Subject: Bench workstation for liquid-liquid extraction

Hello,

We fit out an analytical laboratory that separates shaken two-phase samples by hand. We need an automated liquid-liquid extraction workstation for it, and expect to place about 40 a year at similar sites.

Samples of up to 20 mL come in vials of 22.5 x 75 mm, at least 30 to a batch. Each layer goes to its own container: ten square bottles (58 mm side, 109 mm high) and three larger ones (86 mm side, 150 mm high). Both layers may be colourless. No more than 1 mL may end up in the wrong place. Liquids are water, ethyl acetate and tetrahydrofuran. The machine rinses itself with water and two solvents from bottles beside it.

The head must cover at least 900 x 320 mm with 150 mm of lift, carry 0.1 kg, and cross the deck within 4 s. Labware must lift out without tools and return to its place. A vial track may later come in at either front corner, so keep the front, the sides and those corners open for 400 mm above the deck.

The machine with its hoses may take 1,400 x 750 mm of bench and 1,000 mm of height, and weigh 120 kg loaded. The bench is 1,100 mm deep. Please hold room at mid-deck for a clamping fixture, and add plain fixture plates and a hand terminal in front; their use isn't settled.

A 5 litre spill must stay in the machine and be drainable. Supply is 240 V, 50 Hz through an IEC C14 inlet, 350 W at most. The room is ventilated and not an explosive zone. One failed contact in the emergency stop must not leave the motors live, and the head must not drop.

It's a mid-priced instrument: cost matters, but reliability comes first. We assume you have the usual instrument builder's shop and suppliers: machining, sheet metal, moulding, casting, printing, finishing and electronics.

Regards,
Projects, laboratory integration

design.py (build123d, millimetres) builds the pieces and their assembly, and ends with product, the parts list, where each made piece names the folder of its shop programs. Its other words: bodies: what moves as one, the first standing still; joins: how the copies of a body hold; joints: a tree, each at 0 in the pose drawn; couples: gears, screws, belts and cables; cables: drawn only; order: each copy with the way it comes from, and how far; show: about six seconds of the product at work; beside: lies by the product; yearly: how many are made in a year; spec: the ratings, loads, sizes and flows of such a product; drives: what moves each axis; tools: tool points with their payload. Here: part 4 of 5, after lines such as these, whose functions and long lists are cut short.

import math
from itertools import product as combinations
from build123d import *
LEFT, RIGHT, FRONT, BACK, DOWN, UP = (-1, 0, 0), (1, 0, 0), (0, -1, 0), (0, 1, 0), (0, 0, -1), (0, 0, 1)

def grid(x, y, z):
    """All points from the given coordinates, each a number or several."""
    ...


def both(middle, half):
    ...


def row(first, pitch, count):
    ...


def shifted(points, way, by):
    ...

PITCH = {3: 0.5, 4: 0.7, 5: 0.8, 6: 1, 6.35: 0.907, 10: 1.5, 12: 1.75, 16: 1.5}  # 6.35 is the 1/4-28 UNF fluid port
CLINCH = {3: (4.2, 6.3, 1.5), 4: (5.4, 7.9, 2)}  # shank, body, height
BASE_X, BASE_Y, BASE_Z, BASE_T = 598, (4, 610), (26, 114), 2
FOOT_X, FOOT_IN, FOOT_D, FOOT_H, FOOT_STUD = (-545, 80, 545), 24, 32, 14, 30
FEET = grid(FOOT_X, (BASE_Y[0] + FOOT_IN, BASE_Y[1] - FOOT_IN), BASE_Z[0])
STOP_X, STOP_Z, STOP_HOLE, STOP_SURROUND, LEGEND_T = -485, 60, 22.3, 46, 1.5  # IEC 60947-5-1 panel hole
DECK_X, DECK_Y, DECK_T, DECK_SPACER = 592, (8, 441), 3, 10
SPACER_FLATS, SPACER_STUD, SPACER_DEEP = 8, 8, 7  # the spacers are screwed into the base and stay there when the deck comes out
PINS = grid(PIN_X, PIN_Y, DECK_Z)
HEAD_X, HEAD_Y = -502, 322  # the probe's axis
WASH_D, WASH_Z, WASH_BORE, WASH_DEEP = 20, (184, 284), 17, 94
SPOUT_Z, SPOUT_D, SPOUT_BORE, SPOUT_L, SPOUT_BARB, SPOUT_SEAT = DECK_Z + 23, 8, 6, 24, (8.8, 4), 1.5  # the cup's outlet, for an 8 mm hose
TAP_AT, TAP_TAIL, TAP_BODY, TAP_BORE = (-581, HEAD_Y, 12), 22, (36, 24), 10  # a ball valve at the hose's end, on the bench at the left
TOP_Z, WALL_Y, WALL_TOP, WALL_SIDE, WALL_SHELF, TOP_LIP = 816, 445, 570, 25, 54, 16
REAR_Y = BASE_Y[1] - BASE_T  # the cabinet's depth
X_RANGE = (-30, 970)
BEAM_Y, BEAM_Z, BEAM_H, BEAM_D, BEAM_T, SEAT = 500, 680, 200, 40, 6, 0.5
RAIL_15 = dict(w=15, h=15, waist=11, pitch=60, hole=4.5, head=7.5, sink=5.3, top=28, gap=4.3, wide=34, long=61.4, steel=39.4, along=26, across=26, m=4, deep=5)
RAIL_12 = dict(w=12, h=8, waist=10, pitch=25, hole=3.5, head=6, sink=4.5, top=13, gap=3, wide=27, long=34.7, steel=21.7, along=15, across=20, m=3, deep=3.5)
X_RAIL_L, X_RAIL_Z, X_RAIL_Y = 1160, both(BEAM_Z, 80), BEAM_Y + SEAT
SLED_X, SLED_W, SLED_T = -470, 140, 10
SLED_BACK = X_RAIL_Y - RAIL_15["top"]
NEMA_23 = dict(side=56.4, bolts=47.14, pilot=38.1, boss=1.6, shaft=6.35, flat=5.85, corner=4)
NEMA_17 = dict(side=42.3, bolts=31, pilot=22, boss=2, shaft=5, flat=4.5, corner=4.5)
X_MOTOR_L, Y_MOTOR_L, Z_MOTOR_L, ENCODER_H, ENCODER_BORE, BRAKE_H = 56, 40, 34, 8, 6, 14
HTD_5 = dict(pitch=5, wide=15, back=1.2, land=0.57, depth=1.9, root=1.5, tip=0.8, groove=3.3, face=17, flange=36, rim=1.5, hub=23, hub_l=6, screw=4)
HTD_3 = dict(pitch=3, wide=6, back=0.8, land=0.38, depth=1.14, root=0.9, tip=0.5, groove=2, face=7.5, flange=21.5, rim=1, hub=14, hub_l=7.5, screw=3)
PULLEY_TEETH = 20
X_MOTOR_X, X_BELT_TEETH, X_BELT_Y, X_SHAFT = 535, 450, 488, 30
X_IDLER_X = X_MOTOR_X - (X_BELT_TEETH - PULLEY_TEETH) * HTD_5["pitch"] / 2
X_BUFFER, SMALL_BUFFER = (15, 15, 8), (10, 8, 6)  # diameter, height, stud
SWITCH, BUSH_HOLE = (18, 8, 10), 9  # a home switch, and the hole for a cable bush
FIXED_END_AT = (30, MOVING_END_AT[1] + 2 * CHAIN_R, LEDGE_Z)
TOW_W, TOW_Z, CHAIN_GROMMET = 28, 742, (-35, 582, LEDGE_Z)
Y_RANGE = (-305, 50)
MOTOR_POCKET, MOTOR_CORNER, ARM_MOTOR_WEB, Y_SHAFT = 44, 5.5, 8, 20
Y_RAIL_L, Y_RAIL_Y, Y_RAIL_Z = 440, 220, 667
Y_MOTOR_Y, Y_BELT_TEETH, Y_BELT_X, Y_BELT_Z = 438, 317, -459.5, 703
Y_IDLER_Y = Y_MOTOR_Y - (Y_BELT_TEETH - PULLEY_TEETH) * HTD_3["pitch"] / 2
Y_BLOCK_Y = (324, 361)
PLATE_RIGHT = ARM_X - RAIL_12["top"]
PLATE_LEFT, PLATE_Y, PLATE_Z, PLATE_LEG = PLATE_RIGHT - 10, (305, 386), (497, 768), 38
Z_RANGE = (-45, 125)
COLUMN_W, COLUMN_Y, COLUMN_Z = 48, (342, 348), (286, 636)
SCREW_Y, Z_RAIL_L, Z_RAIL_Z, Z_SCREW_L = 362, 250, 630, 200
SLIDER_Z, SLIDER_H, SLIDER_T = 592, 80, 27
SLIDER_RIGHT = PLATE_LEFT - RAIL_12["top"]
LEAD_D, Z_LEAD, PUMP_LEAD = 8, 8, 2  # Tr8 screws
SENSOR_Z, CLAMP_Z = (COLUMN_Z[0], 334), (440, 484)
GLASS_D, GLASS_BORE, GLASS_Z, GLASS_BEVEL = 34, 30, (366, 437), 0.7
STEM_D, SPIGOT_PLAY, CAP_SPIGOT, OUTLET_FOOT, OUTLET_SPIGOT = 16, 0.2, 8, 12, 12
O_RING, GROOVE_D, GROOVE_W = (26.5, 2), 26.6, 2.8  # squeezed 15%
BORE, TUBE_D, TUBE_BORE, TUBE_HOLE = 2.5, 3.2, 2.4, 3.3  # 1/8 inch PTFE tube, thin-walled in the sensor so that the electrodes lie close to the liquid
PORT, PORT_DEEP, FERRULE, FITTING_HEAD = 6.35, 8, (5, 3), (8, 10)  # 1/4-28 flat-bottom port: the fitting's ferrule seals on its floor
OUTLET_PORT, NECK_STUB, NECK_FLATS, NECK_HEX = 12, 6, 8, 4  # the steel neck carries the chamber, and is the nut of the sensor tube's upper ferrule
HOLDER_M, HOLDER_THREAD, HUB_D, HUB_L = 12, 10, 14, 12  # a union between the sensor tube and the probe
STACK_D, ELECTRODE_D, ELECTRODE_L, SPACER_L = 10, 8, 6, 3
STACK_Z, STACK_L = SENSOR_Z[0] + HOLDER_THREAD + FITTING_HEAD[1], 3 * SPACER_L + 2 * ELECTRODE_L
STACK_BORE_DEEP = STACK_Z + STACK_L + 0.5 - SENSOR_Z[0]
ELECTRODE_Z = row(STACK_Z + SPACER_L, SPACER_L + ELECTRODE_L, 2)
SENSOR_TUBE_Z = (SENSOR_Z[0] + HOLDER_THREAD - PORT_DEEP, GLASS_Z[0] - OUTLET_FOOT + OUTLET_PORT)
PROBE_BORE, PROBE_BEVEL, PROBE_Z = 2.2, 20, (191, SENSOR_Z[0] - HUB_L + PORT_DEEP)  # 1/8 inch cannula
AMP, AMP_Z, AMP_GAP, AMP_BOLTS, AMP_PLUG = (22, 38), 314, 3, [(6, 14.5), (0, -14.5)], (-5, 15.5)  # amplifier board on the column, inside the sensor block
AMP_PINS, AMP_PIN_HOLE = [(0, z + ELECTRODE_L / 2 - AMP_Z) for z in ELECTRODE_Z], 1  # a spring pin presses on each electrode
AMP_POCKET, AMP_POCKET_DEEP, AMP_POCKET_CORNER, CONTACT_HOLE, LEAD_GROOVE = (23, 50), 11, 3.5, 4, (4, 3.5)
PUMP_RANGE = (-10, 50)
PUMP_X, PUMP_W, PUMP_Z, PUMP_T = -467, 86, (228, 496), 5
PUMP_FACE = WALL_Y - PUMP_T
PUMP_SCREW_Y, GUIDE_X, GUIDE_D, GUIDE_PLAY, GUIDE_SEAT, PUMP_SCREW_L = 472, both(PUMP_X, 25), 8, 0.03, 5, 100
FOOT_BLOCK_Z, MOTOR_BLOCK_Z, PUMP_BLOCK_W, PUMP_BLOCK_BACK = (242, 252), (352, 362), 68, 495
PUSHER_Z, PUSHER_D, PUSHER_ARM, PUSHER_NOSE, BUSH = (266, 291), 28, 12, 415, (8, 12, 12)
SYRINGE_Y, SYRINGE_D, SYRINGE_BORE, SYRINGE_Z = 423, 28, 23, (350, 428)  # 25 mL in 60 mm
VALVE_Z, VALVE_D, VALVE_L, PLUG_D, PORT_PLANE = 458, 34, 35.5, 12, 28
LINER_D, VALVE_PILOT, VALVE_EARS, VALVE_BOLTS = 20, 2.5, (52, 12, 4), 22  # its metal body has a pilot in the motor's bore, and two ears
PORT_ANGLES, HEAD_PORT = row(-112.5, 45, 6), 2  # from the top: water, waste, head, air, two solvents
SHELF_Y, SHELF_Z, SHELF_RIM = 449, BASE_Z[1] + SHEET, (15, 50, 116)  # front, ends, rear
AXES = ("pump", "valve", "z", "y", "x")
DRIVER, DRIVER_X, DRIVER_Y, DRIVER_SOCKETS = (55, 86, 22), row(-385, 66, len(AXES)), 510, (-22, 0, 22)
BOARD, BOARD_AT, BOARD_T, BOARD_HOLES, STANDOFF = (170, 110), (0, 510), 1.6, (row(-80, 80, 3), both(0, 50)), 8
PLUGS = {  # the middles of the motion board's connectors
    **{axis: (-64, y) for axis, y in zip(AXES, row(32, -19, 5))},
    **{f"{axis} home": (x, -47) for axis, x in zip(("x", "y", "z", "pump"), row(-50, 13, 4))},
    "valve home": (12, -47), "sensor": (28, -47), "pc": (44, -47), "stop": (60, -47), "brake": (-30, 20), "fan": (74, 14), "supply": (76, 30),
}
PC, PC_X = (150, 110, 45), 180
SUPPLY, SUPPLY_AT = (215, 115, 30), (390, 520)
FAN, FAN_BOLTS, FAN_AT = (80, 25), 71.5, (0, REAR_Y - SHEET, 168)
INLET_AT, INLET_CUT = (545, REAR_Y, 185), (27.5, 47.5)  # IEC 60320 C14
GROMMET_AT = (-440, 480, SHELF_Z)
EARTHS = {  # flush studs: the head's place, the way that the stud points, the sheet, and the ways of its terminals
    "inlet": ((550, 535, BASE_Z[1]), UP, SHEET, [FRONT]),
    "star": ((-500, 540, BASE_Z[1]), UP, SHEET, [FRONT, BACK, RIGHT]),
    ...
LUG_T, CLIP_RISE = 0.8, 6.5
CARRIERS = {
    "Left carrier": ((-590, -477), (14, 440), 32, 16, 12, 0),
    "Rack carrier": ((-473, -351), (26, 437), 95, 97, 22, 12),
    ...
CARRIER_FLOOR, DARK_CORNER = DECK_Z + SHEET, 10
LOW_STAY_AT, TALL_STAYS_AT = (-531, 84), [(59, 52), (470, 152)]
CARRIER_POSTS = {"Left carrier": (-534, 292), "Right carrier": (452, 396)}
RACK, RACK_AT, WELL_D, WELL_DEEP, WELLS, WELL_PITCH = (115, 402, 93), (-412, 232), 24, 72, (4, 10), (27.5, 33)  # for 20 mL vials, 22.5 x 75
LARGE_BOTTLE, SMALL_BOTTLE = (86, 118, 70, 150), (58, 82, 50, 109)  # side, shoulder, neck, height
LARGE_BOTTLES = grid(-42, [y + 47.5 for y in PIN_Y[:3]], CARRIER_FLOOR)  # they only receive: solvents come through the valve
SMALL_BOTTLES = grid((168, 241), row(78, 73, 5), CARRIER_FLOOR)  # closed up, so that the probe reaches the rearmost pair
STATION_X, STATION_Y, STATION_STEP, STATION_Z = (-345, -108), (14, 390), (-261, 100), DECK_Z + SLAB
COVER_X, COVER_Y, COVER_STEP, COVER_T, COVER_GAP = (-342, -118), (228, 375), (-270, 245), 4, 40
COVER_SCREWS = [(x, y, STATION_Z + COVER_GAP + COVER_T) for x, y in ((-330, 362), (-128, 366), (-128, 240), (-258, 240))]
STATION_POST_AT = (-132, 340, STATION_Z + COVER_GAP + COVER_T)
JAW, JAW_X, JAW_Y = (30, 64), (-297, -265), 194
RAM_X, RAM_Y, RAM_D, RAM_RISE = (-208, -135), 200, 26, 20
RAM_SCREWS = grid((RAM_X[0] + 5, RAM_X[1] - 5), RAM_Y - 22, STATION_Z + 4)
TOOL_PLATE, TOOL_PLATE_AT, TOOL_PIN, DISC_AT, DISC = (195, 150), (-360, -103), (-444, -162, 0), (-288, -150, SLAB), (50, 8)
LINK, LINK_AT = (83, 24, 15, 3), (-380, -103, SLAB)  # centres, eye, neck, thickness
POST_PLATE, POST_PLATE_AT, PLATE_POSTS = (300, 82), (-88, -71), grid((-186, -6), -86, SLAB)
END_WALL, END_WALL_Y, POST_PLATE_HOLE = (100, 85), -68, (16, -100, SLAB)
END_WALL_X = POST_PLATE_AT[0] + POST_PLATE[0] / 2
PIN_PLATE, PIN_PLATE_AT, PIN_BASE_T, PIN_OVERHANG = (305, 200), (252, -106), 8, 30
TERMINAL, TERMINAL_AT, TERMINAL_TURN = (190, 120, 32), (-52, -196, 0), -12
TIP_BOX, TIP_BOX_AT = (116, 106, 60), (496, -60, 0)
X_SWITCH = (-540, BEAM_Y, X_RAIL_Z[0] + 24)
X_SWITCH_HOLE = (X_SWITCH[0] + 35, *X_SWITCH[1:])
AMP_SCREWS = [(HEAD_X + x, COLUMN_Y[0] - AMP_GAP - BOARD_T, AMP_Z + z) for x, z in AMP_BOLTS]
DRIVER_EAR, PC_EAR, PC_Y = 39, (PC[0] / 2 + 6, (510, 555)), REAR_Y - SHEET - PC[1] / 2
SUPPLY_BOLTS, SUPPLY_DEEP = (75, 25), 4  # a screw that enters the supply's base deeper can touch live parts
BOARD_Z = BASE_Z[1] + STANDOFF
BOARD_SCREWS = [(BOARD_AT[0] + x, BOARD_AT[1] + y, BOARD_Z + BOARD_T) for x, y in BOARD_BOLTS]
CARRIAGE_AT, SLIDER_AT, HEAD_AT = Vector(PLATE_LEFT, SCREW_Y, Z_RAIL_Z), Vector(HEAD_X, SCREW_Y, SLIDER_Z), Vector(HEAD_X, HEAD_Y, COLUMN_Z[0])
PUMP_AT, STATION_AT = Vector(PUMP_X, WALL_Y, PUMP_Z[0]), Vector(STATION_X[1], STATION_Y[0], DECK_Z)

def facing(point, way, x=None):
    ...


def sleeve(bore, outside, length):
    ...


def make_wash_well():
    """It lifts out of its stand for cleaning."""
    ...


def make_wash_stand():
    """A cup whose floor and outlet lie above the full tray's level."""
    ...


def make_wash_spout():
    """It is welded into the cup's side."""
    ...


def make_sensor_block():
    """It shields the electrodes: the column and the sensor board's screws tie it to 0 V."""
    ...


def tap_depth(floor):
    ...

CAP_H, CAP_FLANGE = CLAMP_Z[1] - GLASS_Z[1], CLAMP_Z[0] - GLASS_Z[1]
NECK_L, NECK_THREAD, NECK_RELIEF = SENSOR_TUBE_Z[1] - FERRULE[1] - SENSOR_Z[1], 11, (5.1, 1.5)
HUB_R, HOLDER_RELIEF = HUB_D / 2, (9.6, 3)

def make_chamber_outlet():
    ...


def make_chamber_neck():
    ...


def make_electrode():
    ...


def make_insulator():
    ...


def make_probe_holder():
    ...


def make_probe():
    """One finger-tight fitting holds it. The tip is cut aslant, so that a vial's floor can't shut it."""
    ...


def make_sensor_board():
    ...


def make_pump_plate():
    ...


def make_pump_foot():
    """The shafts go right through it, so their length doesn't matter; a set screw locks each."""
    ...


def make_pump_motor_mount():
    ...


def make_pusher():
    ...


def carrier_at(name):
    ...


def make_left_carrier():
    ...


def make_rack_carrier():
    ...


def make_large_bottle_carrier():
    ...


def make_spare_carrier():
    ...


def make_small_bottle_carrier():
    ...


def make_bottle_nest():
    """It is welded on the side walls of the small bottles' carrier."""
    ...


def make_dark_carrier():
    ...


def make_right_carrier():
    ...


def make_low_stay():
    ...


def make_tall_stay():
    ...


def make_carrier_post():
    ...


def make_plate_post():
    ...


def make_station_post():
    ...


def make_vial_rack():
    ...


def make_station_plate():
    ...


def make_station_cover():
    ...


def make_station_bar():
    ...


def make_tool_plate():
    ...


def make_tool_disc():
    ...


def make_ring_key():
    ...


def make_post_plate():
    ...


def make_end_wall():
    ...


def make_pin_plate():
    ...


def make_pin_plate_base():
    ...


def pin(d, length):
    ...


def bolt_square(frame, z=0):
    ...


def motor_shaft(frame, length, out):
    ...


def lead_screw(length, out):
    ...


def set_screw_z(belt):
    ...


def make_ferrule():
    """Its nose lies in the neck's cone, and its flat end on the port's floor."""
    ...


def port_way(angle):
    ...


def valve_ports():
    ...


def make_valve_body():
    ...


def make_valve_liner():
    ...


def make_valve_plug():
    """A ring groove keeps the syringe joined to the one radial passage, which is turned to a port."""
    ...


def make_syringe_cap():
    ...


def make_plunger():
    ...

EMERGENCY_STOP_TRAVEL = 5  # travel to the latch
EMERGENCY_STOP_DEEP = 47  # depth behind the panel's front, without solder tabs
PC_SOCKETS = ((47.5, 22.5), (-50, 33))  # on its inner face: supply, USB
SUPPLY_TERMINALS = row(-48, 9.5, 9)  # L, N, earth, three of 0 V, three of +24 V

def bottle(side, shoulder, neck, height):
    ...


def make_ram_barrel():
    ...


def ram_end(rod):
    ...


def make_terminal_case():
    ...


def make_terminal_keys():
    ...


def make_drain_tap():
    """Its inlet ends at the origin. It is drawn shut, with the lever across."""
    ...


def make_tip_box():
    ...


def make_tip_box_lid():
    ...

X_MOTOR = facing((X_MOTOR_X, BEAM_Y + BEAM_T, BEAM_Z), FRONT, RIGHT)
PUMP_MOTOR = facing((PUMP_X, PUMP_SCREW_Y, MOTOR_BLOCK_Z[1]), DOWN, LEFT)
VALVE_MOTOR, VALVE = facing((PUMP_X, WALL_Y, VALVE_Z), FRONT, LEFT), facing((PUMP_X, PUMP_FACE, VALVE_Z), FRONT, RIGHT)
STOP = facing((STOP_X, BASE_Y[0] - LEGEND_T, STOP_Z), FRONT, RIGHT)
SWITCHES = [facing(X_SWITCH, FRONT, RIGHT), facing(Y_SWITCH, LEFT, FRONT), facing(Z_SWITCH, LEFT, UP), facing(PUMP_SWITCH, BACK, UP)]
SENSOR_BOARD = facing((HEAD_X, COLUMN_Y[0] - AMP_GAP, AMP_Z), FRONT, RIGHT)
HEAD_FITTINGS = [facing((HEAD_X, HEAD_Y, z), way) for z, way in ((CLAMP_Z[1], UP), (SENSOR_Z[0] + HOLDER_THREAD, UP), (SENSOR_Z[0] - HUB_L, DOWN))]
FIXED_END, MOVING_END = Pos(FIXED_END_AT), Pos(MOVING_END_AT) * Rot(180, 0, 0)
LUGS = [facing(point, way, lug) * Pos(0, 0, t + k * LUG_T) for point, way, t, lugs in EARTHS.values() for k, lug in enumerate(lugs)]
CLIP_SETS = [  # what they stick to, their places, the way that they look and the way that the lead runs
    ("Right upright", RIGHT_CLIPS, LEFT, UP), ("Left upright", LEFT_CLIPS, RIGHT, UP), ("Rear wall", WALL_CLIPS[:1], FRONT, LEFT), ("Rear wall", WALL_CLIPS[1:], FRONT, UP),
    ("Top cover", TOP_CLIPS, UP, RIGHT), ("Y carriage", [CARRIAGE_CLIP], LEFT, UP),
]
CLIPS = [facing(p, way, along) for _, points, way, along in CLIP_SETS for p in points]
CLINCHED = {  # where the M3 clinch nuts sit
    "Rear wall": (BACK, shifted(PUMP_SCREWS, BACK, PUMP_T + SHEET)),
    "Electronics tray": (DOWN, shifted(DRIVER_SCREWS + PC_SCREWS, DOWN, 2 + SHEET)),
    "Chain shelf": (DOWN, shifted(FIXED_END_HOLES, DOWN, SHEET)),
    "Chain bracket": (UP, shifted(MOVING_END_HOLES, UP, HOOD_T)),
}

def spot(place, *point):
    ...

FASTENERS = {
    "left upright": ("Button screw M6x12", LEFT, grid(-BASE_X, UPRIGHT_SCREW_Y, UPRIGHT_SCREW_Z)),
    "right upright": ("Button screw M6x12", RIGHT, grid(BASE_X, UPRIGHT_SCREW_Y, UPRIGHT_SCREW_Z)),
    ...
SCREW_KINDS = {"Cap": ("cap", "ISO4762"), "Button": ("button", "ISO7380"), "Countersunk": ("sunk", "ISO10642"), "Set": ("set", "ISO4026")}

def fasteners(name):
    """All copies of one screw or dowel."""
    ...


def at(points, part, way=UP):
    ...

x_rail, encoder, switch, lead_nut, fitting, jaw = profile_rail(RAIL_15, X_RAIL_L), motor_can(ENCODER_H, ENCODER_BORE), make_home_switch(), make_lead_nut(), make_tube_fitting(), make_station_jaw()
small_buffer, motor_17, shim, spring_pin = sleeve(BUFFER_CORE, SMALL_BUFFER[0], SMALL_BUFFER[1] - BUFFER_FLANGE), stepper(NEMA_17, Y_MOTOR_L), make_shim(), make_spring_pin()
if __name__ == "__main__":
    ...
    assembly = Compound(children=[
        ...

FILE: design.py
        Pos(HEAD_X, HEAD_Y, GLASS_Z[0]) * make_chamber_outlet(),  # Chamber outlet-1
        Pos(HEAD_X, HEAD_Y, SENSOR_Z[1]) * make_chamber_neck(),  # Chamber neck-1
        Pos(HEAD_X, HEAD_Y, SENSOR_Z[1] + NECK_L) * make_ferrule(),  # Ferrule-1
        Pos(HEAD_X, HEAD_Y, SENSOR_TUBE_Z[0]) * sleeve(TUBE_BORE, TUBE_D, SENSOR_TUBE_Z[1] - SENSOR_TUBE_Z[0]),  # Sensor tube-1
        *at(grid(HEAD_X, HEAD_Y, ELECTRODE_Z), make_electrode()),  # Electrode
        *at(grid(HEAD_X, HEAD_Y, row(STACK_Z, SPACER_L + ELECTRODE_L, 3)), make_insulator()),  # Insulator
        Pos(HEAD_AT) * make_sensor_block(),  # Sensor block-1
        Pos(HEAD_AT) * make_probe_holder(),  # Probe holder-1
        Pos(HEAD_X, HEAD_Y, PROBE_Z[0]) * make_probe(),  # Probe-1
        *at(shifted(AMP_SCREWS, BACK, BOARD_T), sleeve(3.2, 6, AMP_GAP), BACK),  # Board spacer
        *[SENSOR_BOARD * Pos(*p, BOARD_T) * spring_pin for p in AMP_PINS],  # Spring pin
        SENSOR_BOARD * make_sensor_board(),  # Sensor board-1

        Pos(PUMP_AT) * make_pump_plate(),  # Pump plate-1
        Pos(PUMP_AT) * make_pump_foot(),  # Pump foot-1
        Pos(PUMP_AT) * make_pump_motor_mount(),  # Pump motor mount-1
        *at(grid(GUIDE_X, PUMP_SCREW_Y, FOOT_BLOCK_Z[0]), pin(GUIDE_D - GUIDE_PLAY, MOTOR_BLOCK_Z[0] + GUIDE_SEAT - FOOT_BLOCK_Z[0])),  # Guide shaft
        Pos(PUMP_AT) * make_pusher(),  # Pusher-1
        *at(grid(GUIDE_X, PUMP_SCREW_Y, (PUSHER_Z[0], PUSHER_Z[1] - BUSH[2])), sleeve(BUSH[0] + 0.02, *BUSH[1:])),  # Guide bush
        PUMP_MOTOR * motor_17,  # Pump motor-1
        PUMP_MOTOR * Pos(0, 0, -Y_MOTOR_L) * encoder,  # Pump encoder-1
        PUMP_MOTOR * lead_screw(Y_MOTOR_L + ENCODER_BORE - 0.1, PUMP_SCREW_L),  # Pump lead screw-1
        Pos(PUMP_X, PUMP_SCREW_Y, PUSHER_Z[1]) * lead_nut,  # Pump nut-1
        VALVE_MOTOR * motor_17,  # Valve motor-1
        VALVE_MOTOR * Pos(0, 0, -Y_MOTOR_L) * encoder,  # Valve encoder-1
        VALVE_MOTOR * motor_shaft(NEMA_17, Y_MOTOR_L, 15),  # Valve motor shaft-1
        VALVE * make_valve_body(),  # Valve body-1
        VALVE * make_valve_liner(),  # Valve liner-1
        VALVE * make_valve_plug(),  # Valve plug-1
        *[place * fitting for place in [VALVE * facing(mouth, way) for mouth, way in valve_ports()[:-1]] + HEAD_FITTINGS[1:]],  # Tube fitting
        HEAD_FITTINGS[0] * fitting,  # Cap fitting-1
        Pos(PUMP_X, SYRINGE_Y, SYRINGE_Z[0]) * sleeve(SYRINGE_BORE, SYRINGE_D, SYRINGE_Z[1] - SYRINGE_Z[0]),  # Syringe barrel-1
        Pos(PUMP_X, SYRINGE_Y, SYRINGE_Z[1]) * make_syringe_cap(),  # Syringe cap-1
        Pos(PUMP_X, SYRINGE_Y, SYRINGE_Z[0] - 8) * sleeve(10, SYRINGE_D, 8),  # Syringe collar-1
        Pos(PUMP_X, SYRINGE_Y, PUSHER_Z[1]) * make_plunger(),  # Syringe plunger-1

        Pos(carrier_at("Left carrier")) * make_left_carrier(),  # Left carrier-1
        Pos(carrier_at("Rack carrier")) * make_rack_carrier(),  # Rack carrier-1
        Pos(carrier_at("Large bottle carrier")) * make_large_bottle_carrier(),  # Large bottle carrier-1
        Pos(carrier_at("Spare carrier")) * make_spare_carrier(),  # Spare carrier-1
        Pos(carrier_at("Small bottle carrier")) * make_small_bottle_carrier(),  # Small bottle carrier-1
        Pos(carrier_at("Small bottle carrier")) * make_bottle_nest(),  # Bottle nest-1
        Pos(carrier_at("Dark carrier")) * make_dark_carrier(),  # Dark carrier-1
        Pos(carrier_at("Right carrier")) * make_right_carrier(),  # Right carrier-1
        Pos(HEAD_X, HEAD_Y, CARRIER_FLOOR) * make_wash_stand(),  # Wash stand-1
        facing((HEAD_X - WASH_D / 2 + SPOUT_SEAT, HEAD_Y, SPOUT_Z), LEFT) * make_wash_spout(),  # Wash spout-1
        Pos(HEAD_X, HEAD_Y, WASH_Z[0]) * make_wash_well(),  # Wash well-1
        Pos(*LOW_STAY_AT, CARRIER_FLOOR) * make_low_stay(),  # Low stay-1
        *at([(*p, CARRIER_FLOOR) for p in TALL_STAYS_AT], make_tall_stay()),  # Tall stay
        *at([(*p, CARRIER_FLOOR) for p in CARRIER_POSTS.values()], make_carrier_post()),  # Carrier post
        Pos(*RACK_AT, CARRIER_FLOOR) * make_vial_rack(),  # Vial rack-1
        *at(LARGE_BOTTLES, bottle(*LARGE_BOTTLE)),  # Large bottle
        *at(SMALL_BOTTLES, bottle(*SMALL_BOTTLE)),  # Small bottle
        Pos(STATION_AT) * make_station_plate(),  # Station plate-1

        *at(shifted(COVER_SCREWS, DOWN, COVER_GAP + COVER_T), sleeve(4.3, 8, COVER_GAP)),  # Station spacer
        Pos(STATION_AT) * make_station_cover(),  # Station cover-1
        Pos(STATION_POST_AT) * make_station_post(),  # Station post-1
        Pos(STATION_AT) * make_station_bar(),  # Station bar-1
        Pos(JAW_X[0], JAW_Y, STATION_Z) * jaw,  # Black jaw-1
        Pos(JAW_X[1], JAW_Y, STATION_Z) * jaw,  # Bright jaw-1
        Pos(0, RAM_Y, STATION_Z) * make_ram_barrel(),  # Ram barrel-1
        Pos(RAM_SCREWS[0][0], RAM_Y, STATION_Z) * ram_end(True),  # Ram head-1
        Pos(RAM_SCREWS[1][0], RAM_Y, STATION_Z) * ram_end(False),  # Ram tail-1

        Pos(*TOOL_PLATE_AT) * make_tool_plate(),  # Tool plate-1
        Pos(DISC_AT) * make_tool_disc(),  # Tool disc-1
        Pos(LINK_AT) * make_ring_key(),  # Ring key-1
        Pos(*POST_PLATE_AT) * make_post_plate(),  # Post plate-1
        *at(PLATE_POSTS, make_plate_post()),  # Plate post
        Pos(END_WALL_X, END_WALL_Y) * make_end_wall(),  # End wall-1
        Pos(*PIN_PLATE_AT) * make_pin_plate(),  # Pin plate-1
        Pos(*PIN_PLATE_AT) * make_pin_plate_base(),  # Pin plate base-1
        Pos(TERMINAL_AT) * Rot(0, 0, TERMINAL_TURN) * make_terminal_case(),  # Hand terminal-1
        Pos(TERMINAL_AT) * Rot(0, 0, TERMINAL_TURN) * make_terminal_keys(),  # Terminal keys-1
        Pos(TIP_BOX_AT) * make_tip_box(),  # Tip box-1
        Pos(TIP_BOX_AT) * make_tip_box_lid(),  # Tip box lid-1
        Pos(TAP_AT) * make_drain_tap(),  # Drain tap-1

        *fasteners("Button screw M3x6"),  # Button screw M3x6
        *fasteners("Button screw M3x8"),  # Button screw M3x8
        *fasteners("Button screw M4x5"),  # Button screw M4x5
        *fasteners("Button screw M4x8"),  # Button screw M4x8
        *fasteners("Button screw M4x10"),  # Button screw M4x10
        *fasteners("Button screw M5x12"),  # Button screw M5x12
        *fasteners("Button screw M6x12"),  # Button screw M6x12
        *fasteners("Cap screw M3x8"),  # Cap screw M3x8
        *fasteners("Cap screw M3x10"),  # Cap screw M3x10
        *fasteners("Cap screw M3x12"),  # Cap screw M3x12
        *fasteners("Cap screw M3x14"),  # Cap screw M3x14
        *fasteners("Cap screw M3x16"),  # Cap screw M3x16
        *fasteners("Cap screw M3x25"),  # Cap screw M3x25
        *fasteners("Cap screw M3x30"),  # Cap screw M3x30
        *fasteners("Cap screw M4x14"),  # Cap screw M4x14
        *fasteners("Cap screw M4x16"),  # Cap screw M4x16
        *fasteners("Cap screw M4x30"),  # Cap screw M4x30
        *fasteners("Cap screw M4x40"),  # Cap screw M4x40
        *fasteners("Cap screw M4x50"),  # Cap screw M4x50
        *fasteners("Cap screw M5x10"),  # Cap screw M5x10
        *fasteners("Cap screw M5x16"),  # Cap screw M5x16
        *fasteners("Cap screw M5x35"),  # Cap screw M5x35
        *fasteners("Countersunk screw M4x8"),  # Countersunk screw M4x8
        *fasteners("Countersunk screw M4x12"),  # Countersunk screw M4x12
        *fasteners("Countersunk screw M4x20"),  # Countersunk screw M4x20
        *fasteners("Countersunk screw M6x25"),  # Countersunk screw M6x25
        *fasteners("Dowel 5x12"),  # Dowel 5x12
        *fasteners("Dowel 5x16"),  # Dowel 5x16
        *fasteners("Dowel 5x28"),  # Dowel 5x28
        *fasteners("Dowel 5x35"),  # Dowel 5x35
        *fasteners("Dowel 8x24"),  # Dowel 8x24
        *fasteners("Set screw M3x4"),  # Set screw M3x4
        *fasteners("Set screw M4x5"),  # Set screw M4x5
        *fasteners("Set screw M4x8"),  # Set screw M4x8
    ])


# The parts list
def made(material, finish, *names, **more):
    return {name: {"folder": name.lower().replace(" ", "_"), "material": material, "finish": finish, **more} for name in names}


def unit(name, material, finish, grams, *threads, **more):
    return {"bought": name, "material": material, "finish": finish, "grams": grams, **({"threads": list(threads)} if threads else {}), **more}


def thread(male, m, start, end, pitch=None):
    start, end = ((0, 0, v) if isinstance(v, (int, float)) else tuple(v) for v in (start, end))
    return {"male": male, "d": m, "pitch": pitch or PITCH[m], "from": start, "to": end}


def tapped(points, out, m, depth):
    return [thread(False, m, a, b) for a, b in zip(points, shifted(points, out, -depth))]


def block_threads(rail):
    return tapped(grid(both(0, rail["along"] / 2), both(0, rail["across"] / 2), rail["top"]), UP, rail["m"], rail["deep"])


def pulley_thread(belt, frame):
    return thread(False, belt["screw"], (0, belt["hub"] / 2, set_screw_z(belt)), (0, frame["shaft"] / 2, set_screw_z(belt)))


def standard(name):
    kind, size = name.split()[0], name.split()[-1]
    return {"bought": f"ISO2338 {size}" if kind == "Dowel" else f"{SCREW_KINDS[kind][1]} {size}"}


def some(name, *numbers):
    return [f"{name}-{k}" for k in numbers]


def every(name, count):
    return some(name, *range(1, count + 1))


def ones(*names):
    return [f"{name}-1" for name in names]


def fixings(*labels):
    """The names of the copies in sets of fasteners."""
    count, names = {}, {}
    for label, (kind, _, points) in FASTENERS.items():
        first = count.get(kind, 0)
        count[kind], names[label] = first + len(points), some(kind, *range(first + 1, first + len(points) + 1))
    return [name for label in labels for name in names[label]]


def clips(piece):
    holders = [name for name, points, _, _ in CLIP_SETS for _ in points]
    return [f"Cable clip-{k + 1}" for k, name in enumerate(holders) if name == piece]


def clinch_nuts(piece):
    first = sum(len(CLINCHED[name][1]) for name in list(CLINCHED)[: list(CLINCHED).index(piece)])
    return some("Clinch nut M3", *range(first + 1, first + len(CLINCHED[piece][1]) + 1))


PAINT, BLUE, STAINLESS, ALLOY, WHITE, BLACK = "#cfcdc4 paint", "#1d2390 plastic", "stainless steel 304", "aluminium 6061-T6", "white plastic", "black plastic"
X_GUIDE, Y_GUIDE, Z_GUIDE = (f"profile rail and carriages {size}, {length} long" for size, length in (("15", X_RAIL_L), ("miniature 12", Y_RAIL_L), ("miniature 12", Z_RAIL_L)))
X_STEPPER = f"NEMA 23 stepper motor 56 x 56, 1.2 N m, 2.8 A, {X_SHAFT} mm shaft, with 500-line encoder"
Y_STEPPER = f"NEMA 17 stepper motor 42 x 40, 0.42 N m, 1.7 A, {Y_SHAFT} mm shaft, with 500-line encoder"
VALVE_STEPPER = "NEMA 17 stepper motor 42 x 40, 0.42 N m, 1.7 A, 15 mm shaft, with 500-line encoder and an index output that is set to the shaft's flat"
Z_STEPPER = f"lead screw stepper motor 17 x 34, 1.3 A, Tr8 x {Z_LEAD}, {Z_SCREW_L} long, with power-off brake 24 V 4 W and 500-line encoder"
PUMP_STEPPER = f"lead screw stepper motor 17 x 40, 1.7 A, Tr8 x {PUMP_LEAD}, {PUMP_SCREW_L} long, with 500-line encoder"
STOP_BUTTON, SELECTOR, SYRINGE = "emergency stop button 22 mm, 30 mm head, twist release, 2 NC", "six-port distribution valve, flanged metal body, PTFE liner and plug, 1/4-28 ports", "glass syringe 25 mL, 60 mm stroke, PTFE tip, 1/4-28 nose"
RAM, HAND_TERMINAL, BOX = "spring plunger clamp, 25 mm body, with feet", "hand terminal with rubber keys", "clear storage box with lid"
FITTING, FITTING_THREAD = "flangeless tube fitting 1/4-28 with ferrule, for 3.2 mm tube", thread(True, PORT, 0, FERRULE[1] - PORT_DEEP)
STOP_PIN = "stop pin 10 x 8 with M4 stud and a moulded-on polyurethane buffer, 90 Shore A"
DECK_SCREW = FASTENERS["deck"][0]
MOTOR_17_THREADS = tapped(bolt_square(NEMA_17), UP, 3, 4.5)
PIECES = {
    **made("steel DC01", PAINT, "Front rail", "Rear rail", "Cross member", "Hood front", "Left hood side", "Right hood side", "Conduit bracket", "Chain bracket"),
    **made("aluminium 5052-H32", PAINT, "Top cover", "Back cover"),
    **made("aluminium 5052-H32", "aluminium", "Chain shelf"),
    **made("aluminium 5052-H32", "#dddcd6 paint", "Rear wall"),
    **made("galvanised steel DX51D", "zinc steel", "Electronics tray"),
    **made(ALLOY, PAINT, "Left upright", "Right upright"),
    **made("ABS", BLUE, "Hood fascia", "Base fascia", "Side fascia"),
    **made("stainless steel 316", "stainless steel", "Drip tray", "Tray corner", "Drain tail", "Deck", "Electrode", "Probe"),
    **made("stainless steel 303", "stainless steel", "Chamber neck", threads=[thread(True, PORT, -NECK_STUB, -NECK_RELIEF[1]), thread(True, PORT, NECK_L, NECK_L - NECK_THREAD)]),
    **made("stainless steel 303", "stainless steel", "Plate post", "Station post"),
    **made(STAINLESS, "stainless steel", *(name for name in CARRIERS if name != "Dark carrier"), "Bottle nest", "Low stay", "Tall stay", "Carrier post", "Wash stand", "Wash spout", "Z column"),
    **made(STAINLESS, "blackened steel", "Ring key"),
    **made(STAINLESS, "dark grey paint", "Dark carrier"),
    **made(ALLOY, "black paint", "X beam", "Pump plate"),
    **made(ALLOY, "aluminium", "Beam end block", "X carriage", "X belt jaw", "X belt keeper", "X tension block", "X idler spacer", "Y arm", "Y carriage", "Y belt jaw", "Y belt keeper", "Y tension block", "Y idler spacer"),
    **made(ALLOY, "aluminium", "Z motor mount", "Z slider", "Chamber clamp", "Pump foot", "Pump motor mount", "Station plate", "Station cover", "Station bar"),
    **made(ALLOY, "aluminium", "Tool disc", "Post plate", "End wall", "Pin plate", "Pin plate base"),
    **made(ALLOY, "#6e6e72 paint", "Tool plate"),
    **made(ALLOY, "aluminium", "Sensor block", threads=[thread(False, HOLDER_M, 0, HOLDER_THREAD + 3), thread(False, PORT, SENSOR_Z[1] - SENSOR_Z[0], STACK_BORE_DEEP)]),
    **made(ALLOY, "black anodised", "Pusher"),
    **made(ALLOY, "black anodised", "Black jaw", folder="station_jaw"),
    **made(ALLOY, "aluminium", "Bright jaw", folder="station_jaw"),
    **made("PTFE", WHITE, "Chamber cap", threads=[thread(False, PORT, CAP_H, CAP_H - tap_depth(PORT_DEEP))]),
    **made("PTFE", WHITE, "Chamber outlet", threads=[thread(False, PORT, -OUTLET_FOOT, tap_depth(OUTLET_PORT) - OUTLET_FOOT)]),
    **made("PTFE", WHITE, "Probe holder", threads=[thread(True, HOLDER_M, HOLDER_THREAD, HOLDER_RELIEF[1]), thread(False, PORT, HOLDER_THREAD, HOLDER_THREAD - tap_depth(PORT_DEEP)), thread(False, PORT, -HUB_L, tap_depth(PORT_DEEP) - HUB_L)]),
    **made("PTFE", WHITE, "Insulator", "Wash well"),
    **made("PP", WHITE, "Vial rack"),
    **made("FR4", "green plastic", "Motion board", "Sensor board"),
    **{name: standard(name) for name, _, _ in FASTENERS.values()},
    DECK_SCREW: {**standard(DECK_SCREW), "material": "stainless steel 316", "finish": "stainless steel"},  # A4: spills stand on the deck
    **{f"Nut M{m}": {"bought": f"ISO4032 M{m}"} for m in (4, 10)},
    **{f"Clinch nut M{m}": {"bought": f"CLINCH M{m}"} for m in CLINCH},
    **{f"{axis} bearing {ring} ring": {"bought": f"BEARING {size}"} for axis, size in (("X", 625), ("Y", 623)) for ring in ("inner", "outer")},
    "Standoff": {"bought": f"STANDOFF M3x{STANDOFF}"},
    "Earth stud": {"bought": "STUD M4x12"},
    "Chamber seal": {"bought": f"ORING {O_RING[0]}x{O_RING[1]}", "material": "rubber FFKM"},  # perfluorinated: ethyl acetate and THF don't swell it
    "Weld nut": unit("hexagon weld nut DIN 929 M10", "mild steel", "steel", 10, thread(False, 10, 0, 8)),
    "Foot": unit("levelling foot M10 x 30, base 32, rubber pad", "zinc steel", "#c4c4be plastic", 45, thread(True, 10, FOOT_H, FOOT_H + FOOT_STUD)),
    "Deck spacer": unit("male-female hexagon standoff M4 x 10 + 8, 8 across flats", STAINLESS, "stainless steel", 4.5, thread(True, 4, 0, -SPACER_STUD), thread(False, 4, DECK_SPACER, DECK_SPACER - SPACER_DEEP)),
    "Deck pin": unit("self-clinching pilot pin 6 x 15, hardened, for stainless sheet", "stainless steel 420", "stainless steel", 3.5),
    "Shim": unit("slotted shim 16 x 16 for M4, 1 mm, from a set of 0.5 to 1.5", STAINLESS, "stainless steel", 1.7),
    "Station spacer": unit("spacer sleeve 4.3 x 8 x 40", STAINLESS, "stainless steel", 11),
    "Board spacer": unit("spacer sleeve 3.2 x 6 x 3", "brass", "nickel", 0.5),
    "Spring pin": unit("spring contact pin for soldering, 12.4 long, 1.4 stroke, 0.6 N, gold plated", "brass", "gold", 0.2),
    "Bonded seal": unit("bonded seal M4, 4.9 x 8.6 x 1, stainless ring with FFKM lip", "stainless steel 316", "stainless steel", 0.2),
    "Stop legend": unit("yellow legend disc 46 mm for a 22 mm stop button", "PC", "yellow plastic", 2),
    "Stop button body": unit(STOP_BUTTON, "PA6", BLACK, 14, thread(True, 22, -0.5, -13, 1.5)),
    "Stop button head": unit(STOP_BUTTON, "PA6", "red plastic", 9),
    "Stop button nut": unit(STOP_BUTTON, "PA6", "grey plastic", 4, thread(False, 22, -8, -2, 1.5)),
    "Stop button contacts": unit(STOP_BUTTON, "PA6", "grey plastic", 28),
    "Conduit elbow": unit("conduit gland, 90 degree elbow, M16 x 1.5, for 15.8 mm conduit", "PA6", BLACK, 14, thread(True, 16, 0, -11)),
    "Elbow nut": unit("gland lock nut M16 x 1.5", "PA6", BLACK, 1, thread(False, 16, 0, 5)),
    "Stepper driver": unit("closed-loop stepper driver 24 V 3 A, step, direction and enable input", "aluminium", "black paint", 130),
    "Control PC": unit("fanless box PC 24 V 20 W", "aluminium", "grey paint", 850),
    "Power supply": unit("enclosed power supply 240 V to 24 V 14.6 A 350 W, with terminal cover", "aluminium", "aluminium", 760, *tapped(grid(both(0, SUPPLY_BOLTS[0]), both(0, SUPPLY_BOLTS[1]), 0), DOWN, 4, SUPPLY_DEEP)),
    "Fan": unit("fan 80 x 25, 24 V 2 W, with threaded inserts", "PBT", BLACK, 74, *tapped(grid(both(0, FAN_BOLTS / 2), both(0, FAN_BOLTS / 2), 0), DOWN, 4, 10)),
    "Mains inlet": unit("IEC appliance inlet C14 with filter, two-pole switch and fuse T 4 A, snap-in 1.5 mm", "PA6", BLACK, 60),
    "Earth terminal": unit("crimp ring terminal M4, 1.5-2.5 mm2", "copper", "tin", 1),
    "Lock washer": unit("spring lock washer M4, DIN 127 B", "spring steel", "zinc steel", 0.2),
    "Cable bush": unit("nylon snap bush 6 x 9, panels to 7 mm", "PA6", BLACK, 0.3),
    "Cable clip": unit("self-adhesive nylon cable clip, 8 mm", "PA6", WHITE, 0.6),
    "Chain end": unit("end bracket with strain relief for cable chain 10 x 10", "PA6", BLACK, 3),
    "Grommet": unit("rubber grommet for a 18 mm hole, 18 x 14, 1.5 mm panel", "rubber", "black rubber", 1),
    "Home switch": unit("optical reflex sensor 24 V 0.3 W, NPN output", "PBT", BLACK, 4),
    "X rail": unit(X_GUIDE, "bearing steel", "ground steel", round(1.45 * X_RAIL_L)),
    "Y rail": unit(Y_GUIDE, "bearing steel", "ground steel", round(0.65 * Y_RAIL_L)),
    "Z rail": unit(Z_GUIDE, "bearing steel", "ground steel", round(0.65 * Z_RAIL_L)),
    "X block": unit(X_GUIDE, "bearing steel", "ground steel", 180, *block_threads(RAIL_15)),
    "Y block": unit(Y_GUIDE, "bearing steel", "ground steel", 34, *block_threads(RAIL_12)),
    "Z block": unit(Z_GUIDE, "bearing steel", "ground steel", 34, *block_threads(RAIL_12)),
    "X buffer": unit("polyurethane buffer 15 x 15, 80 Shore A, with M4 stud", "polyurethane rubber", "black rubber", 5, thread(True, 4, 0, -X_BUFFER[2])),
    "Buffer": unit(STOP_PIN, "polyurethane rubber", "black rubber", 0.4),
    "Buffer pin": unit(STOP_PIN, "steel C45", "zinc steel", 2.6, thread(True, 4, 0, -SMALL_BUFFER[2])),
    "X motor": unit(X_STEPPER, "laminated steel", "black paint", 694),
    "X motor shaft": unit(X_STEPPER, "stainless steel 303", "ground steel", 22),
    "X encoder": unit(X_STEPPER, "PBT", BLACK, 15),
    "Y motor": unit(Y_STEPPER, "laminated steel", "black paint", 270, *MOTOR_17_THREADS),
    "Y motor shaft": unit(Y_STEPPER, "stainless steel 303", "ground steel", 10),
    "Y encoder": unit(Y_STEPPER, "PBT", BLACK, 15),
    "Z motor": unit(Z_STEPPER, "laminated steel", "black paint", 220, *MOTOR_17_THREADS),
    "Z brake": unit(Z_STEPPER, "steel", "zinc steel", 85),
    "Z encoder": unit(Z_STEPPER, "PBT", BLACK, 15),
    "Z lead screw": unit(Z_STEPPER, STAINLESS, "rolled steel", 70),
    "Z nut": unit(Z_STEPPER, "acetal (POM)", BLACK, 3),
    "Pump motor": unit(PUMP_STEPPER, "laminated steel", "black paint", 270, *MOTOR_17_THREADS),
    "Pump encoder": unit(PUMP_STEPPER, "PBT", BLACK, 15),
    "Pump lead screw": unit(PUMP_STEPPER, STAINLESS, "rolled steel", 38),
    "Pump nut": unit(PUMP_STEPPER, "brass", "brass", 14),
    "Valve motor": unit(VALVE_STEPPER, "laminated steel", "black paint", 270, *MOTOR_17_THREADS),
    "Valve motor shaft": unit(VALVE_STEPPER, "stainless steel 303", "ground steel", 8),
    "Valve encoder": unit(VALVE_STEPPER, "PBT", BLACK, 15),
    "X pulley": unit("timing pulley HTD 5M, 20 teeth, 15 mm belt, bore 6.35", "aluminium 6061", "aluminium", 43, pulley_thread(HTD_5, NEMA_23)),
    "Y pulley": unit("timing pulley HTD 3M, 20 teeth, 6 mm belt, bore 5", "aluminium 6061", "aluminium", 9, pulley_thread(HTD_3, NEMA_17)),
    "X idler": unit("toothed idler pulley HTD 5M, 20 teeth, 15 mm belt, bored for two bearings 625", "aluminium 6061", "aluminium", 28),
    "Y idler": unit("toothed idler pulley HTD 3M, 20 teeth, 6 mm belt, bored for two bearings 623", "aluminium 6061", "aluminium", 5),
    "X belt": unit(f"timing belt HTD 5M, 15 wide, endless, {X_BELT_TEETH * HTD_5['pitch']} long, {X_BELT_TEETH} teeth", "rubber", "black rubber", 115, flexible=True),
    "Y belt": unit(f"timing belt HTD 3M, 6 wide, endless, {Y_BELT_TEETH * HTD_3['pitch']} long, {Y_BELT_TEETH} teeth", "rubber", "black rubber", 14, flexible=True),
    "Settling chamber": unit("precision-bore borosilicate glass tube 34 x 2, bore 30 within 0.02, 71 long, ends ground and bevelled", "glass", "clear", 32),
    "Guide shaft": unit("hardened and ground shaft 8 x 115", "hardened shaft steel", "ground steel", 45),
    "Guide bush": unit("sintered bronze bush 8 x 12 x 12", "sintered bronze", "bronze", 5),
    "Valve body": unit(SELECTOR, "aluminium 6061", "black anodised", 58, *[thread(False, PORT, mouth, shifted([mouth], way, (LINER_D - VALVE_D) / 2)[0]) for mouth, way in valve_ports()]),
    "Valve liner": unit(SELECTOR, "PTFE", WHITE, 14),
    "Valve plug": unit(SELECTOR, "PTFE", WHITE, 7),
    "Tube fitting": unit(FITTING, "PEEK", "#d8cfb8 plastic", 1, FITTING_THREAD),
    "Cap fitting": unit(f"{FITTING}, black", "PEEK", BLACK, 1, FITTING_THREAD),
    "Ferrule": unit("flangeless ferrule for 3.2 mm tube", "ETFE", "yellow plastic", 0.06),
    "Sensor tube": unit("PTFE tube 3.2 x 2.4, 78 long", "PTFE", WHITE, 1),
    "Syringe barrel": unit(SYRINGE, "glass", "clear", 35),
    "Syringe cap": unit(SYRINGE, "PTFE", WHITE, 15, thread(True, PORT, VALVE_Z - VALVE_D / 2 - SYRINGE_Z[1], VALVE_Z - VALVE_D / 2 - SYRINGE_Z[1] + PORT_DEEP)),
    "Syringe collar": unit(SYRINGE, "PTFE", WHITE, 9),
    "Syringe plunger": unit(SYRINGE, "stainless steel 316", "stainless steel", 38, thread(False, 4, 0, 8)),
    "Large bottle": unit("wide-mouth square bottle 1000 mL", "HDPE", WHITE, 95, prop=True),
    "Small bottle": unit("wide-mouth square bottle 250 mL", "HDPE", WHITE, 38, prop=True),
    "Ram barrel": unit(RAM, "steel", "black paint", 130),
    "Ram head": unit(RAM, "aluminium", "aluminium", 55),
    "Ram tail": unit(RAM, "aluminium", "aluminium", 40),
    "Hand terminal": unit(HAND_TERMINAL, "ABS", "#dcd8cc plastic", 420),
    "Terminal keys": unit(HAND_TERMINAL, "silicone", BLACK, 25),
    "Tip box": unit(BOX, "PS", "clear", 55),
    "Tip box lid": unit(BOX, "PS", "clear", 35),
    "Drain tap": unit("ball valve, stainless steel 316 with PTFE seats and stem seal, bore 10, with two 16 mm hose tails", "stainless steel 316", "stainless steel", 200),
}

BODIES = {
    "frame": ["Front rail-1"],
    "x pulley": ones("X motor shaft", "X pulley") + fixings("x pulley"),
    "x idler": ones("X idler") + every("X bearing outer ring", 2),
    "arm": every("X block", 4) + every("Buffer", 2) + every("Buffer pin", 2) + every("Y bearing inner ring", 2) + ["Home switch-2", "Cable bush-2", "Chain end-2"] + clinch_nuts("Chain bracket")
    + ones("X carriage", "X belt jaw", "X belt keeper", "Y arm", "Y rail", "Y motor", "Y encoder", "Y belt", "Y idler spacer", "Y tension block", "Chain bracket")
    + fixings("x blocks", "x jaw", "x keeper", "arm root", "arm dowels", "y rail", "y motor", "y idler", "y jack", "y switch", "chain bracket", "moving end"),
    "y pulley": ones("Y motor shaft", "Y pulley") + fixings("y pulley"),
    "y idler": ones("Y idler") + every("Y bearing outer ring", 2),
    "carriage": every("Y block", 2) + some("Buffer", 3, 4) + some("Buffer pin", 3, 4) + ["Home switch-3", "Conduit elbow-2", "Elbow nut-2"] + clips("Y carriage")
    + ones("Y carriage", "Y belt jaw", "Y belt keeper", "Conduit bracket", "Z rail", "Z motor mount", "Z motor", "Z brake", "Z encoder")
    + fixings("y blocks", "y jaw", "y keeper", "bracket", "z rail", "z mount", "z motor", "z switch"),
    "z screw": ones("Z lead screw"),
    "head": every("Z block", 2) + every("Chamber seal", 2) + every("Electrode", 2) + every("Insulator", 3) + every("Board spacer", 2) + every("Spring pin", 2) + some("Tube fitting", 7, 8)
    + ones("Z nut", "Z slider", "Z column", "Chamber clamp", "Cap fitting", "Chamber cap", "Settling chamber", "Chamber outlet", "Chamber neck", "Ferrule", "Sensor tube", "Sensor block", "Probe holder", "Probe", "Sensor board")
    + fixings("z blocks", "z nut", "column", "column dowels", "chamber clamp", "sensor block", "amplifier"),
    "pump screw": ones("Pump lead screw"),
    "pusher": ones("Pusher", "Pump nut", "Syringe plunger") + every("Guide bush", 4) + fixings("pump nut", "plunger"),
    "valve plug": ones("Valve plug", "Valve motor shaft"),
    "stop button": ones("Stop button head"),
}


def joined(how, first, second):
    return [[a, b, how] for a in first for b in second]


RAILS, CROSS = ones("Front rail", "Rear rail"), every("Cross member", 4)
WELD_NUTS = [some("Weld nut", *range(k, len(FEET) + 1, 2)) for k in (1, 2)]
DECK_NUTS = [some("Clinch nut M4", 2 * k - 1, 2 * k) for k in range(1, 5)]
JOINS = [
    *joined("weld", CROSS, RAILS),
    *[join for nuts, rail in zip(WELD_NUTS, RAILS) for join in joined("weld", nuts, [rail])],
    *[join for nuts, member in zip(DECK_NUTS, CROSS) for join in joined("press", nuts, [member])],
    *joined("weld", every("Tray corner", 4) + ones("Drain tail"), ones("Drip tray")),  # TIG, tight all round
    *joined("press", every("Deck pin", len(PINS)), ones("Deck")),
    *joined("weld", ones("Left hood side", "Right hood side"), ones("Hood front")),
    *[[a, b, "glue"] for a, b in zip(ones("Hood fascia", "Base fascia") + every("Side fascia", 4), ones("Hood front", "Front rail", "Left hood side", "Right hood side") + [CROSS[0], CROSS[3]])],  # elastic acrylic transfer tape 0.13 over each band's whole back, so that the ABS can grow on the steel
    *[join for piece in CLINCHED for join in joined("press", clinch_nuts(piece), ones(piece))],
    *joined("press", every("Standoff", len(BOARD_SCREWS)), ones("Electronics tray")),
    *[[a, b, "press"] for a, b in zip(every("Earth stud", len(EARTHS)), ones("Electronics tray", "Electronics tray", "Rear wall", "Back cover", "Rear rail"))],
    *joined("snap", ones("Mains inlet", "Grommet"), ones("Electronics tray")),
    *joined("snap", some("Grommet", 2, 3), ones("Chain shelf")),
    *[join for piece in dict.fromkeys(name for name, *_ in CLIP_SETS) for join in joined("glue", clips(piece), ones(piece))],
    *[join for label, piece in (("left beam dowels", "Left upright-1"), ("right beam dowels", "Right upright-1"), ("arm dowels", "Y arm-1"), ("column dowels", "Z column-1"), ("tool pin", "Tool plate-1"), ("plate pins", "Pin plate-1"), ("plate pins", "Pin plate base-1"), ("overhang pins", "Pin plate-1")) for join in joined("press", fixings(label), [piece])],
    *joined("press", every("X bearing outer ring", 2), ones("X idler")),
    *joined("press", every("Y bearing outer ring", 2), ones("Y idler")),
    *joined("press", every("Guide bush", 4), ones("Pusher")),
    *[[a, b, "snap"] for a, b in zip(every("Cable bush", 2), ones("X beam", "Y arm"))],
    *joined("solder", every("Spring pin", 2), ones("Sensor board")),
    *joined("crimp", ["Ferrule-1", "Tube fitting-7"], ones("Sensor tube")),  # each ferrule is squeezed onto its tube
    ["Tube fitting-8", "Probe-1", "crimp"],
    *joined("press", every("Plate post", 2), ones("Post plate")),
    ["Station post-1", "Station cover-1", "press"],
    *[[a, b, "weld"] for a, b in zip(ones("Low stay") + every("Tall stay", 2) + every("Carrier post", 2), ones("Left carrier", "Spare carrier", "Right carrier", *CARRIER_POSTS))],
    ["Wash stand-1", "Left carrier-1", "weld"],
    ["Wash spout-1", "Wash stand-1", "weld"],
    ["Bottle nest-1", "Small bottle carrier-1", "weld"],
    *joined("rests", ones(*CARRIERS, "Station plate"), ones("Deck")),
    *joined("rests", every("Large bottle", len(LARGE_BOTTLES)), ones("Large bottle carrier")),
    *joined("rests", every("Small bottle", len(SMALL_BOTTLES)), ones("Small bottle carrier")),
    ["Wash well-1", "Wash stand-1", "rests"],
    ["Vial rack-1", "Rack carrier-1", "rests"],
    ["Ring key-1", "Tool plate-1", "rests"],
]


def joint(name, kind, on, moves, point, axis, travel=None, **more):
    return {"name": name, "type": kind, "on": on, "moves": moves, "at": point, "axis": axis, **({"range": travel} if travel else {}), **more}


def valve_at(port_number):
    return PORT_ANGLES[port_number] - PORT_ANGLES[HEAD_PORT]


JOINTS = [
    joint("x", "slide", "frame", "arm", (SLED_X, SLED_BACK, BEAM_Z), RIGHT, X_RANGE, after={"z": Z_RANGE[1]}),
    joint("y", "slide", "arm", "carriage", (PLATE_RIGHT, sum(Y_BLOCK_Y) / 2, Y_RAIL_Z), BACK, Y_RANGE, after={"z": Z_RANGE[1]}),
    joint("z", "slide", "carriage", "head", (SLIDER_RIGHT, SCREW_Y, SLIDER_Z), UP, Z_RANGE),
    joint("pump", "slide", "frame", "pusher", (PUMP_X, PUMP_SCREW_Y, sum(PUSHER_Z) / 2), UP, PUMP_RANGE),
    joint("valve", "hinge", "frame", "valve plug", (PUMP_X, PUMP_FACE, VALVE_Z), BACK, (valve_at(0), valve_at(-1))),
    joint("x pulley", "hinge", "frame", "x pulley", (X_MOTOR_X, X_BELT_Y, BEAM_Z), BACK),
    joint("x idler", "hinge", "frame", "x idler", (X_IDLER_X, X_BELT_Y, BEAM_Z), BACK),
    joint("y pulley", "hinge", "arm", "y pulley", (Y_BELT_X, Y_MOTOR_Y, Y_BELT_Z), LEFT),
    joint("y idler", "hinge", "arm", "y idler", (Y_BELT_X, Y_IDLER_Y, Y_BELT_Z), LEFT),
    joint("z screw", "hinge", "carriage", "z screw", (HEAD_X, SCREW_Y, PLATE_Z[1]), DOWN),
    joint("pump screw", "hinge", "frame", "pump screw", (PUMP_X, PUMP_SCREW_Y, MOTOR_BLOCK_Z[1]), DOWN),
    joint("stop button", "slide", "frame", "stop button", (STOP_X, BASE_Y[0], STOP_Z), BACK, (0, EMERGENCY_STOP_TRAVEL), holds_by=ones("Stop button head", "Stop button body")),
]
X_TURN, Y_TURN = (PULLEY_TEETH * belt["pitch"] for belt in (HTD_5, HTD_3))  # travel for a turn of the motor
COUPLES = [  # a pulley and its slide are tied by the belt, whose upper run is held in the toothed jaw
    {"follows": "x pulley", "drive": "x", "ratio": 360 / X_TURN, "between": ones("X pulley", "X belt jaw"), "belt": "X belt-1"},
    {"follows": "x idler", "drive": "x pulley", "between": ones("X idler", "X pulley"), "belt": "X belt-1"},
    {"follows": "y pulley", "drive": "y", "ratio": 360 / Y_TURN, "between": ones("Y pulley", "Y belt jaw"), "belt": "Y belt-1"},
    {"follows": "y idler", "drive": "y pulley", "between": ones("Y idler", "Y pulley"), "belt": "Y belt-1"},
    {"follows": "z screw", "drive": "z", "ratio": 360 / Z_LEAD, "between": ones("Z lead screw", "Z nut"), "unit": True},
    {"follows": "pump screw", "drive": "pump", "ratio": 360 / PUMP_LEAD, "between": ones("Pump lead screw", "Pump nut"), "unit": True},
]
DRIVES = [
    {"joint": "x", "by": ones("X motor", "X motor shaft"), "rated": 38, "peak": 60, "speed": 400},
    {"joint": "y", "by": ones("Y motor", "Y motor shaft"), "rated": 22, "peak": 35, "speed": 300},
    {"joint": "z", "by": ones("Z motor", "Z lead screw"), "rated": 45, "peak": 60, "speed": 80, "brake": True},
    {"joint": "pump", "by": ones("Pump motor", "Pump lead screw"), "rated": 150, "peak": 200, "speed": 20},
    {"joint": "valve", "by": ones("Valve motor", "Valve motor shaft"), "rated": 0.25, "peak": 0.4, "speed": 240},
]


# Cables and tubes
def cable(d, finish, *route, bend=None):
    """It runs along a line of rounded corners; a body's name or a bend radius in the route holds for the corners after it."""
    body, bend, corners, radii = "frame", bend or 4 * d, [], []
    for item in route:
        if isinstance(item, str):
            body = item
        elif isinstance(item, int):
            bend = item
        else:
            corners.append((body, Vector(item)))
            radii.append(bend)
    legs = [b - a for (_, a), (_, b) in zip(corners, corners[1:])]
    room = [leg.length * (0.98 if k in (0, len(legs) - 1) else 0.49) for k, leg in enumerate(legs)]
    through = [(*corners[0], legs[0])]
    for (body, corner), radius, a, b, before, after in zip(corners[1:], radii[1:], legs, legs[1:], room, room[1:]):
        reach = min(radius * math.tan(math.radians(a.get_angle(b)) / 2), before, after)
        through += [(body, corner - a.normalized() * reach, a), (body, corner + b.normalized() * reach, b)]
    through.append((*corners[-1], legs[-1]))
    return {"d": d, "finish": finish, "through": [[body, [round(v, 2) for v in point], [round(v, 3) for v in way.normalized()]] for body, point, way in through]}


def level(point, z):
    return *tuple(point)[:2], z


def rising(point, z):
    """Straight up from a socket or terminal."""
    return point, level(point, z)


def falling(point, z):
    return level(point, z), point


def plug(name):
    return BOARD_AT[0] + PLUGS[name][0], BOARD_AT[1] + PLUGS[name][1], BOARD_Z + BOARD_T


def terminal(k):
    return SUPPLY_AT[0] + SUPPLY[0] / 2 - 9, SUPPLY_AT[1] + SUPPLY_TERMINALS[k], SHELF_Z + SUPPLY[2] - 10.5


def socket(axis, k):
    """On an axis's driver: 0 motor, 1 encoder, 2 supply and control."""
    return DRIVER_X[AXES.index(axis)] + DRIVER[0] / 2 - 5, DRIVER_Y + DRIVER_SOCKETS[k], SHELF_Z + 14


def motor_lead(place, frame, length, out):
    return [spot(place, 0, frame["side"] / 2 + 4 + v, 4.5 - length) for v in (out, 0)]


def can_lead(place, middle, out, aside=0):
    return [spot(place, aside, 21 + v, -middle) for v in (out, 0)]


def switch_lead(k, end, out):
    return [spot(SWITCHES[k], end * (SWITCH[0] / 2 + v), 0, 6) for v in (0, out)]


def mouth(elbow, k, z):
    """Five leads side by side under an elbow of the conduit."""
    x, y = elbow[0] + 3.7 * math.cos(k * math.tau / 5), elbow[1] + 3.7 * math.sin(k * math.tau / 5)
    return [(x, y, elbow[2] - 11), (x, y, z)]


def port_lead(k, out):
    return [spot(VALVE, *Vector(port_way(PORT_ANGLES[k])) * (VALVE_D / 2 + 10 + v) + Vector(0, 0, PORT_PLANE)) for v in (0, out)]

def chain_lead(end, k, out):
    """One of three leads side by side at an end piece of the chain."""
    y, z = ((0, 10.6), (-2.6, 7), (2.6, 7))[k]
    return [spot(end, x, y, z) for x in (0, -out)]


def to_chain(start, k):
    """From the cabinet's foot up through the shelf."""
    mouth, turn = chain_lead(FIXED_END, k, FIXED_END_AT[0] - CHAIN_GROMMET[0] + (2.5, -2, -2)[k])
    return [*rising(start, 275 + 5 * k), level(turn, 275 + 5 * k), turn, mouth]


def from_chain(k):
    """Round the chain's bracket to the front."""
    mouth, turn = chain_lead(MOVING_END, k, 58 + 5 * k)
    return ["arm", mouth, turn, (turn[0], 454 - 4 * k, turn[2])]


def lug_lead(k, out):
    return [spot(LUGS[k], 17 + v, 0, 2.5) for v in (0, out)]


def clipped(places, dy):
    return [spot(clip, 0, dy, CLIP_RISE) for clip in places]


MOTOR, SIGNAL, RED, EARTH, HOSE = "black rubber", "grey plastic", "red plastic", "green plastic", "#e8ecf0 plastic"
TAB = {core: (INLET_AT[0] + x, REAR_Y - 48, INLET_AT[2]) for core, x in (("L", 8), ("PE", 0), ("N", -8))}
PC_POWER, PC_USB = ((PC_X + x, PC_Y - PC[1] / 2 - 3, SHELF_Z + z) for x, z in PC_SOCKETS)
SENSOR_PLUG, LEAD_Y = spot(SENSOR_BOARD, AMP_PLUG[0], AMP[1] / 2, BOARD_T + 2), COLUMN_Y[0] - LEAD_GROOVE[1] / 2
CONDUIT_WAY, CONDUIT_END = [(225, 560, 848), (235, 395, 835), (150, 300, 765), (-150, 355, 768)], (-400, 320, 856)
WALL_TUBE_Y, TOP_TUBE_Z, UNDER_CONDUIT = WALL_Y - CLIP_RISE, TOP_Z + CLIP_RISE, 11
LEAD_LOOP_X, TUBE_LOOP_Z = -540, 515  # the head's lead stays inside the hood's lip, and its tube under the arm when the head is up
SOLVENT_WAY = [(-500, 392, 215), (-560, 360, 165), (-620, 350, 150), (-660, 335, 125)]
CABLES = [
    # Mains and 24 V
    cable(2.5, "brown plastic", TAB["L"], (TAB["L"][0], 472, INLET_AT[2]), *falling(terminal(0), INLET_AT[2])),
    cable(2.5, "blue plastic", TAB["N"], (TAB["N"][0], 481.5, INLET_AT[2]), *falling(terminal(1), INLET_AT[2])),
    cable(2.5, EARTH, TAB["PE"], (TAB["PE"][0], 498, INLET_AT[2]), *lug_lead(0, 20)[::-1]),
    cable(2.5, EARTH, *rising(terminal(2), 165), level(lug_lead(0, 27)[1], 165), *lug_lead(0, 27)[::-1]),
    cable(2.5, EARTH, *rising(terminal(2), 156), *falling(terminal(4), 156)),
    cable(2.5, EARTH, *lug_lead(1, 23), *lug_lead(4, 28)[::-1]),
    cable(2.5, EARTH, *lug_lead(2, 20), (-420, 585, 190), (-560, 590, 215), *lug_lead(5, 28)[::-1]),  # long enough to set the cover down
    cable(2.5, EARTH, *lug_lead(3, 28), *[(GROMMET_AT[0] - 4.5, GROMMET_AT[1], z) for z in (150, 72)], (-400, 560, 70), *lug_lead(6, 23)[::-1]),
    *[cable(3.4, finish, *rising(terminal(k), z), *falling(Vector(plug("supply")) + (0, dy, 13), z)) for finish, k, z, dy in ((RED, 8, 178, -2.5), (MOTOR, 5, 174, 2.5))],
    *[cable(3.4, finish, *rising(terminal(k), 168), *[Vector(PC_POWER) + (dx, dy, dz) for dy, dz in ((-25, 30), (-25, 0), (0, 0))]) for finish, k, dx in ((RED, 6, -2.5), (MOTOR, 3, 2.5))],
    *[cable(4, SIGNAL, *rising(plug(axis), 170 - 5 * k), *falling(socket(axis, 2), 170 - 5 * k)) for k, axis in enumerate(AXES)],
    cable(3, SIGNAL, *rising(plug("pc"), PC_USB[2]), *shifted([PC_USB], FRONT, 25), PC_USB),
    *[cable(1.6, finish, *rising(shifted([plug("fan")], RIGHT, dx)[0], z), (-60, 560, z), (-60, 594, z), (FAN_AT[0] - FAN[0] / 2, 594, z)) for finish, dx, z in ((RED, -1.25, 195), (MOTOR, 1.25, 198))],
    cable(5, SIGNAL, spot(STOP, 0, 0, -EMERGENCY_STOP_DEEP), (STOP_X, 120, STOP_Z), level(GROMMET_AT, STOP_Z), level(GROMMET_AT, 200), *falling(plug("stop"), 200)),
    # X axis, pump and valve
    cable(4, MOTOR, *rising(socket("x", 0), 255), *map(level, clipped(CLIPS[:2], -1.8), (255, 747)), *motor_lead(X_MOTOR, NEMA_23, X_MOTOR_L, 35)),
    cable(3, SIGNAL, *rising(socket("x", 1), 245), *map(level, clipped(CLIPS[:2], 2.2), (245, 728)), *can_lead(X_MOTOR, X_MOTOR_L + 4, 27)),
    cable(3, SIGNAL, *switch_lead(0, 1, 26), (X_SWITCH_HOLE[0], 565, X_SWITCH[2]), *map(level, clipped(CLIPS[3:5], 0), (X_SWITCH[2], 185)), *falling(plug("x home"), 185)),
    cable(4, MOTOR, *rising(socket("pump", 0), 215), (PUMP_X, 527, 215), *motor_lead(PUMP_MOTOR, NEMA_17, Y_MOTOR_L, 30)),
    cable(3, SIGNAL, *rising(socket("pump", 1), 208), (PUMP_X, 535, 208), *can_lead(PUMP_MOTOR, Y_MOTOR_L + 4, 42)),
